Small restaurants and households that grill meat and fish at the table need a round tabletop charcoal grill. It is carried out cold, lit, and used for an evening among plates and hands. It stands on ordinary wooden tables, so heat, embers and dripping fat must not mark the table or flare up. Afterwards it is washed in a sink, so it has to come apart by hand. It is used in the open air or under extraction.

The cooking surface wears out first. Owners replace it with the round nets sold everywhere, so the grill must take those. Two handles are wanted for carrying, and they must not get in the way at a crowded table. Lit grills are not carried.

This is a mid-priced product that should look good on a laid table. Cost matters, but not more than a safe table. The maker is a metalware shop with its own foundry and a small wood bench. Its press has no indexing tool for piercing the sides of a hollow shape, and its moulding boxes part only on a flat plane.

| Target or limit | Value |
|---|---|
| Yearly volume | 20,000 |
| Width, handles at rest | 290 mm at most |
| Height | 170 mm at most |
| Mass, empty | 3.2 kg at most |
| Replacement nets | round, 245 to 247 mm across, 3 mm rim wire |
| Food, spread over the net | 2 kg |
| Room for charcoal | 1 litre or more |
| Upward pull on each handle | 100 N, no lasting bend |
| Table under the grill after an hour | 70 °C at most |
| Time with only food and fuel to tend | 45 minutes or more |
| Stays upright on a slope of | 10 degrees |
| Taking apart for washing | by hand, no tools |

# The design

**Half a kilowatt aimed at the table**

The net fixes the width of the fire, so I start with the heat it sends down. An iron grate about 180 mm across at 500 °C radiates about 20 kW/m² × 0.026 m² = 0.5 kW downward. At 600 °C it is about 0.85 kW. That heat must go somewhere other than the table.

One way is a thick insulating body. A 247 mm net needs a mouth of about 249 mm, so the 290 mm limit leaves walls of 20 mm. Porous fired earth would insulate at that thickness, but it soaks up water in the sink and chips. The other way is a water bath under the fire. It can't pass 100 °C while any water is left, and it quenches the fat and embers that fall through the grate. I choose water, and accept that somebody has to top it up.

From 20 °C, 1.2 litres takes 1.2 × (0.34 + 2.26) = 3.1 MJ to boil away. At 0.9 kW that is 57 minutes.

**Stacking water, air, fire and net**

Heights are from the underside of the bowl. The water stands at 49 mm. The lowest edge of the air vents is at 72 mm, so the level can be seen through them with 23 mm in hand. The grate's underside is at 79 mm. Overfilling therefore spills from the vents 7 mm before it reaches the grate. The charcoal room runs from 83 to 127 mm, the net's ledge is at 131.5 mm and the rim at 140 mm. The tray floor adds 12 mm, for 152 mm in all.

**The outer bowl**

Cast iron would suit the foundry, but this shell has about 0.14 m² of surface. At a 4 mm wall that is 0.14 × 4 × 7.2 = 4.0 kg, over the limit by itself. I draw it from 1.2 mm aluminium 3003, taken as H14 in the drawn wall. Foot, belly, wall and ledge are one piece, so the water well has no seam to leak. The disc is about 430 mm across and the foot about 190 mm. That ratio of 2.3 is too much for one draw, so there are three, and the walls never close in toward the mouth.

The rim steps out to a collar of 249.2 mm bore above a wall bore of 238 mm. Nets of 245 to 247 mm drop inside the collar and rest on the step. The edge is rolled outward into a 5.4 mm bead, which hides the cut edge and brings the bowl to 260 mm. While the bowl turns for this, a fill line 0.3 mm deep is scored inside the belly. It can be read down the finger notches of the fire bowl.

Air enters through 18 oval vents of 25 × 12 mm, in six groups of three: 18 × 236 = 4,240 mm². The press has no indexing tool to pierce them round the wall. So all 18 are routed after drawing, which costs more than piercing.

**The fire bowl stands in the water**

Hanging the fire bowl by its flange from the net's ledge would save the legs. It would also put iron at 500 °C against paint that is good for 250 °C. So it stands on three legs in the water, and three legs can't rock. The bowl's floor is raised 15 mm in the middle, with a sloping flank that guides the feet to the centre. The flange, 220 mm across, then clears the wall by 8.8 mm all round, and air rises through that gap.

It is cast iron with a 4 mm wall, enamelled black. Thin pressed steel would be lighter but would scale and warp over the coals. It is moulded legs up in green sand and parted at the rim, which suits boxes that split on a plane. The sides slope about 12 degrees, the legs have 1 degree of draft and the slots 1.5. Twelve slots in the grate pass about 3,560 mm² at their narrow side. Two notches in the flange leave 18 mm to the wall for fingers.

**Handles that fold away**

Fixed loops have (290 − 260) / 2 = 15 mm of room on each side. A 5 mm rod leaves 10 mm of that, too little for fingers. Rings that hang beside the wall solve that. Each is 52 mm outside, of 5 mm S355 rod, and swings up until it leans on the bead. That leaves about 22 mm of height above the bead for a finger, where a 42 mm ring would leave only 12. The ring is split, not welded. If the gap sits at the side, the other half takes everything: 100 × 23.5 / 12.3 = 191 MPa in bending, just over half of yield.

The ring hangs in a curled eye of 2.5 mm aluminium 5052-H32. At the root of the curl the lever is 4.25 mm, so 425 / 7.8 = 54 MPa as a straight beam, against about 190. Two 3 mm rivets hold each eye, 110 mm up and well above the water. In shear they see 100 / 14.1 = 7 MPa. The raised ring also levers on the bead and pulls the eye outward with at most 89 N. That takes the tongue to at most 102 MPa and puts some tension on the rivets.

**The tray**

The bowl stands in a cedar tray, 217 mm square and 21 mm high. The rails rise 9 mm above the floor and clear the foot by 4.8 mm, so the bowl can't slide off. The floor is 7 mm thick and 5 mm clear of the table. A floor glued in all round would split itself or the frame as it swells. Three boards are therefore glued edge to edge, and only the middle one is glued to the side rails. The floor has 1.8 mm of room in the grooves at front and back. The rails share one moulded section and are mitred, glued and nailed. The nails in the side rails sit 5 mm higher than those in front, so they cross without meeting.

**Bought parts and assembly**

I buy the rivets, the stainless nails and the woven mesh, a crimped disc of 1.3 mm wire with 10.4 mm openings. The shop rolls the 3 mm hoop, welds every wire end onto it and chromes the two together.

The tray goes first: boards, rails, nails, then oil stain over the whole. Each painted ring is hung in a bare eye and the eye closed round it. The eyes are riveted to the bare bowl, and bowl, eyes and rivets are painted and baked as one. Then the bowl stands in the tray, the fire bowl goes in and the net lies on top.

**Check against the brief**

- Volume, 20,000: press tools and patterns suit it. Cost is not worked out here.
- Width: met, 261 mm over the handle eyes.
- Height: met as drawn, 152 mm. That leaves 18 mm for the heat shield and its gap, and boiling a grill dry must show whether it is enough.
- Mass: met as drawn, about 2.8 kg empty. A heat shield of 0.8 mm steel, 195 mm square, adds about 0.24 kg and makes it 3.0 kg. The taller rails, the fat plate, the hand guards and the tray catch add more, so the grill is to be weighed with them all.
- Nets: met. A 245 mm net pushed hard to one side rests on the bend of the ledge, with only 1.3 mm of overlap at its far edge. A 240 mm net would drop off the ledge, and one of 250 mm doesn't enter.
- Food, 2 kg: met cold, not shown hot. The wire's strength at grilling heat must be worked out. With the load shared both ways, a middle wire sees about 84 MPa. Sag when hot, or under a small pan in the middle, is to be tested.
- Charcoal: met, about 1.1 litres. A grate 8 mm lower would add 8 mm × 26,000 mm² = 0.2 litre, but the vents would have to come down with it.
- Handles, 100 N: met by calculation for ring, eye and rivets. The thin wall round the rivets is to be tested.
- Table temperature: missed if the water runs dry, for want of the heat shield. With the water topped up before it runs out, to be tested.
- Flare-up: not prevented over the coals, where fat from the net lands first. A plate to catch it has to be designed.
- 45 minutes untended: not shown, and to be tested. The water lasts 57 by estimate, but the raised floor stands bare with 0.2 litre left, after (1.2 × 0.34 + 1.0 × 2.26) MJ / 0.9 kW = 49 minutes. Heat led down the iron legs isn't in that sum and must be added. If it brings the time under 45, the well must hold more.
- Slope: met. The fire bowl would tip first. Its feet give 55 mm to the tipping line and its loaded centre of mass is about 88 mm up, so it stands to about 32 degrees. At 10 degrees the water rises about 20 mm on the low side, to 49 + 20 = 69 mm, and the vents begin at 72. Vents 8 mm lower would let some of it out, and that water scalds. Those 3 mm in hand are only 0.1 litre, so the bowl has its fill line at 49 mm.
- Taking apart: met. Tray, bowl, fire bowl and net lift apart by hand.

Not all the weak spots can stay. If the water runs dry, paint and tray scorch. A steel heat shield over an air gap must go between bowl and tray; it adds height, to the rails as well, and the gap has to be found by letting a lit grill boil dry. About 20 N pressed on the fire bowl's flange tips it, but only by 8.8 / 126 = 0.07, or 4 degrees, before the flange leans on the bowl's wall and marks the paint. There is no damper, so heat is set by the amount and place of the charcoal. The rings get too hot to touch in use, and the tray stays behind when the bowl is carried. Both stay open: hands need a guard or a cool grip, and the tray a catch to the bowl that opens by hand. The ring round the raised floor holds the last of the water until the bowl is turned over.

To the buyer: the model that follows shows the grill without the heat shield, the fat plate, the hand guards and the tray catch, and that holds up its release.

design.py (build123d, millimetres) builds the pieces and their assembly, and ends with product, the parts list, where each made piece names the folder of its shop programs. Its other words: bodies: what moves as one, the first standing still; joins: how the copies of a body hold; joints: a tree, each at 0 in the pose drawn; after: joints that move first; holds_by: the pair that keeps a setting, or hand, or load; loose: taken away before the rest moves; stops: copies that meet at the end of a range; order: each copy with the way it comes from, and how far; show: about six seconds of the product at work; set: formed after fitting; carries: the load of its use; yearly: how many are made in a year; spec: the ratings, loads, sizes and flows of such a product.

FILE: design.py
"""Tabletop charcoal grill, water type: a drawn bowl in a cedar tray, an iron fire bowl and a woven mesh."""
from math import atan2, degrees, radians, sqrt, tan

from build123d import *


# Tray
TRAY, RAIL_W, RAIL_H, RAIL_EDGE = 217, 10, 21, 0.8
FLOOR_TOP = 12
BOARDS, BOARD_W, BOARD_L, BOARD_T = 3, 67.8, 206, 7  # the floor has room in the groove to swell
GROOVE_DEPTH, GROOVE_PLAY = 5, 0.6
BRAD_D, BRAD_L, BRAD_HEAD_D, BRAD_HEAD_H, BRAD_POINT = 1.2, 20, 1.8, 1.3, 2
BRAD_INSET, BRAD_Z, BRAD_PILOT = 3, 10, 1
SIDE_BRAD_Z = 15  # crosses above the front one

# Outer bowl: outside sizes, heights from its base
BOWL_D, BOWL_H, BEAD_D = 260, 140, 5.4
BEAD_CURL = 300  # the cut edge is rolled under until it meets the collar
SHEET = 1.2
BOSS_R, BOSS_TOP_R, BOSS_H, BOSS_FILLET = 70, 60, 15, 3  # the floor's raised middle stands off the wood and centres the legs
BASE_R, BASE_FILLET = 92.5, 4
FOOT_R, FOOT_H, FOOT_FILLET = 96.5, 30, 3
BELLY_R, BELLY_Z, BELLY_FILLET = 114, 47, 60
WALL_ANGLE = 4.3
SEAT_Z, SEAT_BEND = 131.5, 1.2  # the shoulder takes round replacement nets of 245 to 247
COLLAR_R = BOWL_D / 2 - BEAD_D + SHEET
VENT_GROUPS, PETAL_L, PETAL_W = 6, 25, 12
PETALS = [(0, 92, 90), (20.5, 79.5, 24), (-20.5, 79.5, -24)]  # across, height, lean; above the water on a slope of 10 degrees
FILL_R, FILL_Z, FILL_W = 109, 49, 0.6  # the fill line, scored inside the belly

# Handles
RING_D, ROD_D, RING_GAP = 52, 5, 1  # a split ring; its gap, in degrees, is too narrow to pass the eye
EYE_Z, EYE_T, EYE_BORE, EYE_W, EYE_CURL = 120, 2.5, 6, 7.5, 295  # bore, width and curl
PLATE_W, PLATE_TOP, PLATE_END, PLATE_CORNER = 22, 4, 22, 2  # top and end lie so far under the knuckle
PLATE_R = 120  # the plate is curved to lie on the wall
RIVET_D, RIVET_HEAD_D, RIVET_HEAD_H, RIVET_HOLE = 3, 5.2, 1.8, 3.2
RIVET_PITCH, RIVET_DROP = 10, 10
RING_R, RIVET_GRIP = (RING_D - ROD_D) / 2, EYE_T + SHEET
SWING = [-7.9, 161.5]  # from the wall to the bead

# Fire bowl: heights from its feet; neck and grate are the corners of its hollow
FIRE_D, FIRE_H, NECK_R, NECK_Z, NECK_FILLET = 220, 126, 96, 123, 3
LIP_W, LIP_H, LIP_TAPER = 2, 4.5, 0.3  # the lip's height and draft
NOTCH_R, NOTCH_DEPTH = 30, 9.5  # finger notches in the flange, front and back
GRATE_R, GRATE_Z, FIRE_FILLET = 87, 82, 30  # the vents overflow before the water reaches the grate
IRON, IRON_CORNER, DRAFT = 4, 3.5, 1.5  # the wall, and its offset at the slanting corners
SLOTS, SLOT_W, SLOT_FROM, SLOT_TO = 12, 8, 22, 62  # air slots of the grate
LEGS, LEG_CIRCLE_R, LEG_ARC, LEG_T = 3, 74, 36, 4.5  # broad curved legs, which stand in the water round the boss
LEG_DRAFT, LEG_FILLET, LEG_EDGE = 1, 3, 1.2

# Mesh: intermediate crimp, with three half waves from crossing to crossing
HOOP_R, HOOP_D = 121.5, 3
WIRES, WIRE_D, PITCH, MESH_TURN = 20, 1.3, 11.7, 26
HALF_WAVES, CRIMP_H, CRIMP_R = 3, 1.2, 1.7


def wall_r(z):
    return BELLY_R + (z - BELLY_Z) * tan(radians(WALL_ANGLE))


# Where the right and left eyes lie on the wall: x outward, z up the wall, origin behind the knuckle
EYE_SEATS = [Rot(0, 0, turn) * Pos(wall_r(EYE_Z), 0, EYE_Z) * Rot(0, WALL_ANGLE, 0) for turn in (0, 180)]
KNUCKLE_X = EYE_T + EYE_BORE / 2
RIVET_TURN = degrees(RIVET_PITCH / 2 / PLATE_R)
RIVET_SPOTS = [Pos(-PLATE_R, 0, -RIVET_DROP) * Rot(0, 0, side * RIVET_TURN) * Pos(PLATE_R + EYE_T, 0, 0) * Rot(0, 90, 0) for side in (-1, 1)]


def curl_section(bore, thickness, angle, full):
    """Sheet that rises from the x axis and curls outward round the origin; what is left of the full curl runs on straight."""
    tail = radians(full - angle) * (bore + thickness) / 2
    with BuildSketch() as section:
        with BuildLine():
            arcs = [CenterArc((0, 0), r, 180, -angle) for r in (bore / 2, bore / 2 + thickness)]
            ends = [(PolarLine(arc @ 1, tail, 90 - angle) if tail else arc) @ 1 for arc in arcs]
            Line(arcs[0] @ 0, arcs[1] @ 0)
            Line(ends)
        make_face()
    return section.sketch


def bowl_shell(curl):
    """The unpierced bowl: boss, water well, belly with its fill line, wall, mesh seat and bead."""
    under, bead_z = SEAT_Z - SHEET, BOWL_H - BEAD_D / 2
    corners = [(0, BOSS_H), (BOSS_TOP_R, BOSS_H), (BOSS_R, 0), (BASE_R, 0), (FOOT_R, FOOT_H), (BELLY_R, BELLY_Z),
               (wall_r(under), under), (COLLAR_R, under), (COLLAR_R, bead_z)]
    radii = [BOSS_FILLET, BOSS_FILLET + SHEET, BASE_FILLET, FOOT_FILLET, BELLY_FILLET, SEAT_BEND, SEAT_BEND + SHEET]
    bead = curl_section(BEAD_D - 2 * SHEET, SHEET, curl, BEAD_CURL)
    with BuildPart() as shell:
        with BuildSketch(Plane.XZ):
            with BuildLine():
                FilletPolyline(corners, radius=radii)
                offset(amount=SHEET, side=Side.LEFT)
            make_face()
            with Locations((FILL_R, FILL_Z)):
                Circle(FILL_W / 2, mode=Mode.SUBTRACT)
            with Locations(((BOWL_D - BEAD_D) / 2, bead_z)):
                add(bead)
        revolve(axis=Axis.Z)
    return shell.part


def make_outer_bowl(curl=BEAD_CURL):
    shell = bowl_shell(curl)
    with BuildPart() as bowl:
        add(shell)
        for group in range(VENT_GROUPS):
            with BuildSketch(Plane.XZ.rotated((0, 0, group * 360 / VENT_GROUPS))):
                for across, height, lean in PETALS:
                    with Locations((across, height)):
                        Ellipse(PETAL_L / 2, PETAL_W / 2, rotation=lean)
            extrude(amount=BOWL_D / 2, mode=Mode.SUBTRACT)
        with Locations(*[seat * spot for seat in EYE_SEATS for spot in RIVET_SPOTS]):
            Hole(RIVET_HOLE / 2, 2 * RIVET_GRIP)
    return bowl.part


def make_handle_eye(curl=EYE_CURL, flat=False):
    """A riveted plate, curved to the wall, whose tongue is curled round the ring."""
    knuckle = curl_section(EYE_BORE, EYE_T, curl, EYE_CURL)
    with BuildPart() as eye:
        with BuildSketch(Plane.YZ) as plate:
            with Locations((0, -PLATE_TOP)):
                Rectangle(PLATE_W, PLATE_END - PLATE_TOP, align=(Align.CENTER, Align.MAX))
            Rectangle(EYE_W, PLATE_TOP, align=(Align.CENTER, Align.MAX))
            fillet([v for v in plate.vertices() if v.Y < -PLATE_TOP / 2], PLATE_CORNER)
        extrude(amount=EYE_T, both=True)
        Box(2 * PLATE_END, EYE_W, 2 * PLATE_END)  # the tongue's width
        with BuildSketch(Plane.XZ):
            Rectangle(EYE_T, PLATE_END, align=(Align.MIN, Align.MAX))
            with Locations((KNUCKLE_X, 0)):
                add(knuckle)
        if flat:
            extrude(amount=PLATE_W, both=True, mode=Mode.INTERSECT)
        else:
            revolve(axis=Axis((-PLATE_R, 0, 0), (0, 0, 1)), mode=Mode.INTERSECT)
        with Locations(*RIVET_SPOTS):
            Hole(RIVET_HOLE / 2, RIVET_GRIP)
    return eye.part


def make_handle_ring():
    with BuildPart() as ring:
        with BuildSketch(Plane.XZ.rotated((RING_GAP / 2, 0, 0))):
            with Locations((0, RING_R)):
                Circle(ROD_D / 2)
        revolve(axis=Axis.X, revolution_arc=360 - RING_GAP)
    return ring.part


def make_rivet():
    with BuildPart() as rivet:
        with BuildSketch(Plane.XZ):
            with BuildLine():
                Polyline((RIVET_HEAD_D / 2, 0), (RIVET_D / 2, 0), (RIVET_D / 2, -RIVET_GRIP / 2), (0, -RIVET_GRIP / 2), (0, RIVET_HEAD_H))
                TangentArc((0, RIVET_HEAD_H), (RIVET_HEAD_D / 2, 0), tangent=(1, 0))
            make_face()
        revolve(axis=Axis.Z)
        mirror(about=Plane.XY.offset(-RIVET_GRIP / 2))
    return rivet.part


def fire_hollow():
    """Half section of the room for the charcoal, out to the lip of the dished flange."""
    lip = (FIRE_D / 2 - LIP_W, FIRE_H)
    with BuildSketch() as hollow:
        with BuildLine():
            FilletPolyline((0, GRATE_Z), (GRATE_R, GRATE_Z), (NECK_R, NECK_Z), lip, radius=[FIRE_FILLET, NECK_FILLET + IRON])
            Polyline(lip, (0, FIRE_H), (0, GRATE_Z))
        make_face()
    return hollow.sketch


def make_fire_bowl():
    hollow, under, lip = fire_hollow(), GRATE_Z - IRON, (FIRE_D / 2 - LIP_TAPER, FIRE_H - LIP_H)
    with BuildPart() as fire:
        with BuildSketch(Plane.XZ):
            with BuildLine():
                FilletPolyline((0, under), (GRATE_R + IRON_CORNER, under), (NECK_R + IRON_CORNER, NECK_Z - IRON_CORNER), lip,
                               radius=[FIRE_FILLET + IRON, NECK_FILLET])
                Polyline(lip, (FIRE_D / 2, FIRE_H), (0, FIRE_H), (0, under))
            make_face()
        revolve(axis=Axis.Z)
        with BuildSketch():
            with BuildLine(mode=Mode.PRIVATE):
                foot = CenterArc((0, 0), LEG_CIRCLE_R, 90 - LEG_ARC / 2, LEG_ARC)
            with PolarLocations(0, LEGS):
                SlotArc(foot, LEG_T)
        extrude(amount=GRATE_Z + FIRE_FILLET, taper=-LEG_DRAFT)
        fillet(fire.edges(Select.NEW), LEG_FILLET)
        fillet(fire.edges().group_by(Axis.Z)[0], LEG_EDGE)
        with BuildSketch(Plane.XZ):
            add(hollow)
        revolve(axis=Axis.Z, mode=Mode.SUBTRACT)
        with BuildSketch(Plane.XY.offset(under)):
            with PolarLocations((SLOT_FROM + SLOT_TO) / 2, SLOTS, 180 / SLOTS):
                SlotOverall(SLOT_TO - SLOT_FROM, SLOT_W)
        extrude(amount=FIRE_FILLET, taper=DRAFT, mode=Mode.SUBTRACT)
        with BuildSketch(Plane.XY.offset(FIRE_H)):
            with PolarLocations(FIRE_D / 2 - NOTCH_DEPTH + NOTCH_R, 2, 90):
                Circle(NOTCH_R)
        extrude(amount=-FIRE_FILLET, taper=-DRAFT, mode=Mode.SUBTRACT)
    return fire.part


def make_mesh_hoop():
    with BuildPart() as hoop:
        Torus(HOOP_R, HOOP_D / 2)  # its butt weld is dressed flush
    return hoop.part


def crimped_wire(offset):
    """The wire that lies so far from the middle of the mesh; its ends are pressed flat onto the hoop."""
    step, drop = PITCH / HALF_WAVES, 2 * CRIMP_R - CRIMP_H
    slope = atan2(2 * CRIMP_R, sqrt(step**2 + drop**2 - 4 * CRIMP_R**2)) - atan2(drop, step)
    apex, lead = step / 2 * tan(slope), CRIMP_R * tan(slope / 2)
    end, low = sqrt(HOOP_R**2 - offset**2) + HOOP_D / 2, -CRIMP_H / 2
    troughs = [x for k in range(-WIRES, WIRES) if abs(x := PITCH / 2 + (2 * k + 1) * step) < end - WIRE_D / 2]
    waves = [corner for x in troughs[1:] for corner in ((x - step, apex), (x, -apex))]
    with BuildPart() as wire:
        with BuildLine(Plane.XZ.offset(-offset)):
            FilletPolyline((-end, low), (troughs[0] + lead, low), *waves[:-1], (troughs[-1] - lead, low), (end, low), radius=CRIMP_R)
        with BuildSketch(Plane.YZ.offset(-end)):
            with Locations((offset, low)):
                Circle(WIRE_D / 2)
        sweep()
    return wire.part


def make_mesh():
    wires = [crimped_wire((-1) ** k * (k + 0.5) * PITCH) for k in range(WIRES // 2)]
    with BuildPart() as mesh:
        with PolarLocations(0, 4):  # the quarter turns weave them over and under
            add(wires)
    return mesh.part


def rail_section():
    """Across the rail: y from its outer face inward, z from the table up."""
    with BuildSketch() as section:
        Rectangle(RAIL_W, RAIL_H, align=Align.MIN)
        chamfer(section.vertices(), RAIL_EDGE)
        with Locations((RAIL_W, FLOOR_TOP - BOARD_T)):
            Rectangle(GROOVE_DEPTH, BOARD_T + GROOVE_PLAY, align=(Align.MAX, Align.MIN), mode=Mode.SUBTRACT)
    return section.sketch


def brad_spots(z):
    return [Pos(side * (TRAY / 2 - BRAD_INSET), 0, z) * Rot(90, 0, 0) for side in (-1, 1)]


def tray_rail(brad_z):
    section = rail_section()
    with BuildPart() as rail:
        with BuildSketch(Plane.YZ):
            add(section)
        extrude(amount=TRAY / 2, both=True)
        for side in (-1, 1):
            split(bisect_by=Plane((side * TRAY / 2, 0, 0), z_dir=(-side, -1, 0)))
        with Locations(*brad_spots(brad_z)):
            Hole(BRAD_PILOT / 2)
    return rail.part


def make_front_rail():
    return tray_rail(BRAD_Z)


def make_side_rail():
    return tray_rail(SIDE_BRAD_Z)


def make_floor_board():
    with BuildPart() as board:
        Box(BOARD_L, BOARD_W, BOARD_T)
    return board.part


def make_brad():
    with BuildPart() as brad:
        with BuildSketch(Plane.XZ):
            Polygon((0, 0), (0, -BRAD_L), (BRAD_D / 2, BRAD_POINT - BRAD_L), (BRAD_D / 2, -BRAD_HEAD_H),
                    (BRAD_HEAD_D / 2, -BRAD_HEAD_H / 2), (BRAD_HEAD_D / 2, 0), align=None)
        revolve(axis=Axis.Z)
    return brad.part


BOWL_AT = Pos(0, 0, FLOOR_TOP)
PIVOTS = [(BOWL_AT * seat * Pos(KNUCKLE_X, 0, 0)).position for seat in EYE_SEATS]
HOOP_Z = FLOOR_TOP + SEAT_Z + HOOP_D / 2
WEAVE_Z = HOOP_Z + (HOOP_D + WIRE_D + CRIMP_H) / 2
FRONT, RIGHT, BACK, LEFT = [Rot(0, 0, turn) * Pos(0, -TRAY / 2, 0) for turn in (0, 90, 180, 270)]


if __name__ == "__main__":
    front_rail, side_rail, board, brad = make_front_rail(), make_side_rail(), make_floor_board(), make_brad()
    eye, ring, rivet = make_handle_eye(), make_handle_ring(), make_rivet()
    assembly = Compound(children=[
        *[edge * front_rail for edge in (FRONT, BACK)],  # Front rail
        *[edge * side_rail for edge in (RIGHT, LEFT)],  # Side rail
        *[Pos(0, (k - (BOARDS - 1) / 2) * BOARD_W, FLOOR_TOP - BOARD_T / 2) * board for k in range(BOARDS)],  # Floor board
        *[edge * spot * brad for edge, z in zip((FRONT, RIGHT, BACK, LEFT), 2 * (BRAD_Z, SIDE_BRAD_Z)) for spot in brad_spots(z)],  # Brad
        BOWL_AT * make_outer_bowl(),  # Outer bowl-1
        *[BOWL_AT * seat * eye for seat in EYE_SEATS],  # Handle eye
        *[BOWL_AT * seat * spot * rivet for seat in EYE_SEATS for spot in RIVET_SPOTS],  # Rivet
        *[Pos(pivot) * Pos(0, 0, -RING_R) * ring for pivot in PIVOTS],  # Handle ring
        Pos(0, 0, FLOOR_TOP + SHEET) * make_fire_bowl(),  # Fire bowl-1
        Pos(0, 0, HOOP_Z) * make_mesh_hoop(),  # Mesh hoop-1
        Pos(0, 0, WEAVE_Z) * Rot(0, 0, MESH_TURN) * make_mesh(),  # Mesh-1
    ])


def copies(piece, count):
    return [f"{piece}-{k + 1}" for k in range(count)]


RED, UP = "#8a2a3c paint", [0, 0, 1]
CEDAR = {"material": "cedar", "finish": "teak"}  # glued up bare; the finish is a brown oil stain on the whole tray
MESH_LIFT = 170
RAILS, FLOOR = ["Front rail-1", "Side rail-1", "Front rail-2", "Side rail-2"], copies("Floor board", BOARDS)
OUTWARD = [[0, -1, 0], [1, 0, 0], [0, 1, 0], [-1, 0, 0]]
HANDLES = [(1, "right", 1), (2, "left", -1)]
VENT_MOUTH = BOWL_AT * Pos(0, PETAL_W / 2 - wall_r(PETALS[0][1]), PETALS[0][1])
SLOT_MOUTH = BOWL_AT * Rot(0, 0, 180 / SLOTS) * Pos((SLOT_FROM + SLOT_TO) / 2, 0, SHEET + GRATE_Z - IRON / 2)

product = {
    "name": "Tabletop charcoal grill",
    "yearly": 20000,
    "pieces": {
        "Front rail": {"folder": "front_rail", **CEDAR},
        "Side rail": {"folder": "side_rail", **CEDAR},
        "Floor board": {"folder": "floor_board", **CEDAR},
        "Brad": {"bought": "nail 1.2 x 20, lost head 1.8, stainless steel", "material": "stainless steel 304", "finish": "stainless steel", "grams": 0.18},
        # Bowl, eyes and rivets are riveted bare, then painted and baked as one
        "Outer bowl": {"folder": "outer_bowl", "material": "aluminium 3003-H14", "finish": RED, "inside": "#38191f paint"},  # dark inside
        "Handle eye": {"folder": "handle_eye", "material": "aluminium 5052-H32", "finish": RED, "set": True},
        "Handle ring": {"folder": "handle_ring", "material": "structural steel S355", "finish": RED},
        "Rivet": {"bought": f"RIVET {RIVET_D}x{RIVET_GRIP:g}", "material": "aluminium", "finish": RED},
        "Fire bowl": {"folder": "fire_bowl", "material": "cast iron", "finish": "black enamel"},
        "Mesh hoop": {"folder": "mesh_hoop", "material": "mild steel S235", "finish": "chrome"},
        # The mesh is bought bare, of hard-drawn low-carbon wire, and is plated with its hoop
        "Mesh": {"bought": "crimped woven wire mesh, wire 1.3, opening 10.4, disc 246", "material": "mild steel S235", "finish": "chrome"},
    },
    "bodies": {
        "tray": RAILS + FLOOR + copies("Brad", 8),
        "bowl": ["Outer bowl-1", *copies("Handle eye", 2), *copies("Rivet", 4)],
        **{f"{side} ring": [f"Handle ring-{k}"] for k, side, _ in HANDLES},
        "fire bowl": ["Fire bowl-1"],
        "mesh": ["Mesh hoop-1", "Mesh-1"],
    },
    "joins": [
        *[[RAILS[k - 1], RAILS[k], "glue"] for k in range(4)],  # waterproof glue, as between the boards
        *[[FLOOR[k - 1], FLOOR[k], "glue"] for k in range(1, BOARDS)],
        *[[FLOOR[BOARDS // 2], rail, "glue"] for rail in copies("Side rail", 2)],  # only the middle board, so the floor swells both ways
        *[[rivet, f"Handle eye-{k // 2 + 1}", "stake"] for k, rivet in enumerate(copies("Rivet", 4))],
        *[[rivet, "Outer bowl-1", "stake"] for rivet in copies("Rivet", 4)],
        ["Mesh-1", "Mesh hoop-1", "weld"],  # each wire end is resistance welded
    ],
    "joints": [
        # Bowl, mesh and fire bowl only stand on their seats, and lift right off
        {"name": "lift bowl", "type": "slide", "on": "tray", "moves": "bowl", "at": [0, 0, FLOOR_TOP], "axis": UP, "range": [0, 60], "loose": True},
        {"name": "lift mesh", "type": "slide", "on": "bowl", "moves": "mesh", "at": [0, 0, HOOP_Z], "axis": UP, "range": [0, MESH_LIFT], "loose": True},
        {"name": "lift fire bowl", "type": "slide", "on": "bowl", "moves": "fire bowl", "at": [0, 0, FLOOR_TOP + SHEET], "axis": UP,
         "range": [0, BOWL_H], "loose": True, "after": {"lift mesh": MESH_LIFT}},
        # Each ring also rocks a little in its eye and can slide round through it
        *[{"name": f"{side} handle", "type": "hinge", "on": "bowl", "moves": f"{side} ring", "at": list(PIVOTS[k - 1]), "axis": [0, -way, 0],
           "range": SWING, "holds_by": "hand"} for k, side, way in HANDLES],
    ],
    "stops": [{"joint": f"{side} handle", "at": end, "between": [f"Handle ring-{k}", "Outer bowl-1"]} for k, side, _ in HANDLES for end in SWING],
    "order": [
        {"put": FLOOR[:1]},
        *[{"put": [board], "from": OUTWARD[2], "travel": 20} for board in FLOOR[1:]],
        *[{"put": [rail], "from": way, "travel": 20} for rail, way in zip(RAILS, OUTWARD)],
        *[{"put": [f"Brad-{2 * k + 1}", f"Brad-{2 * k + 2}"], "from": way, "travel": BRAD_L + 5} for k, way in enumerate(OUTWARD)],
        *[{"group": f"{side} handle", "steps": [{"put": [f"Handle ring-{k}"]},
                                                {"put": [f"Handle eye-{k}"], "path": [[way, 0, 14], [-20 * way, 0, 0]]}]} for k, side, way in HANDLES],
        {"group": "bowl", "steps": [
            {"put": ["Outer bowl-1"]},
            *[{"put": [f"@{side} handle"], "from": [way, 0, 0], "travel": 30} for _, side, way in HANDLES],
            *[{"put": [f"Rivet-{2 * k - 1}", f"Rivet-{2 * k}"], "from": [way, 0, -tan(radians(WALL_ANGLE))], "travel": 20} for k, _, way in HANDLES]]},
        {"put": ["@bowl"], "from": UP, "travel": 30},
        {"put": ["Fire bowl-1"], "from": UP, "travel": BOWL_H + 10},
        {"group": "mesh", "steps": [{"put": ["Mesh hoop-1"]}, {"put": ["Mesh-1"], "from": UP, "travel": 10}]},
        {"put": ["@mesh"], "from": UP, "travel": 30},
    ],
    "show": [
        {"move": {"lift mesh": MESH_LIFT}, "seconds": 0.8},
        {"move": {"lift fire bowl": 110}, "seconds": 0.8},
        {"move": {"lift fire bowl": 0}, "seconds": 0.8},
        {"move": {"lift mesh": 0}, "seconds": 0.8},
        {"move": {"right handle": 130, "left handle": 130}, "seconds": 0.8},
        {"move": {"lift bowl": 50}, "seconds": 0.7},
        {"move": {"lift bowl": 0}, "seconds": 0.7},
        {"move": {"right handle": 0, "left handle": 0}, "seconds": 0.6},
    ],
    "carries": [{"on": ["Mesh-1"], "newtons": 20}, {"on": ["Fire bowl-1"], "newtons": 5}, {"on": ["Outer bowl-1"], "newtons": 12}],  # food, charcoal, water
    "spec": {
        "size": [BOWL_D, BOWL_D, FLOOR_TOP + BOWL_H],
        "grams": 2770,
        "loads": [{"on": f"Handle ring-{k}", "newtons": 100, "way": UP} for k, _, _ in HANDLES],
        # Water to the fill line, 1.2 litres, keeps floor and tray at 100 C or less for about an hour; it is not drawn
        "flows": [{"of": "air", "in": list(VENT_MOUTH.position), "out": list(SLOT_MOUTH.position), "bore": 6}],
    },
}
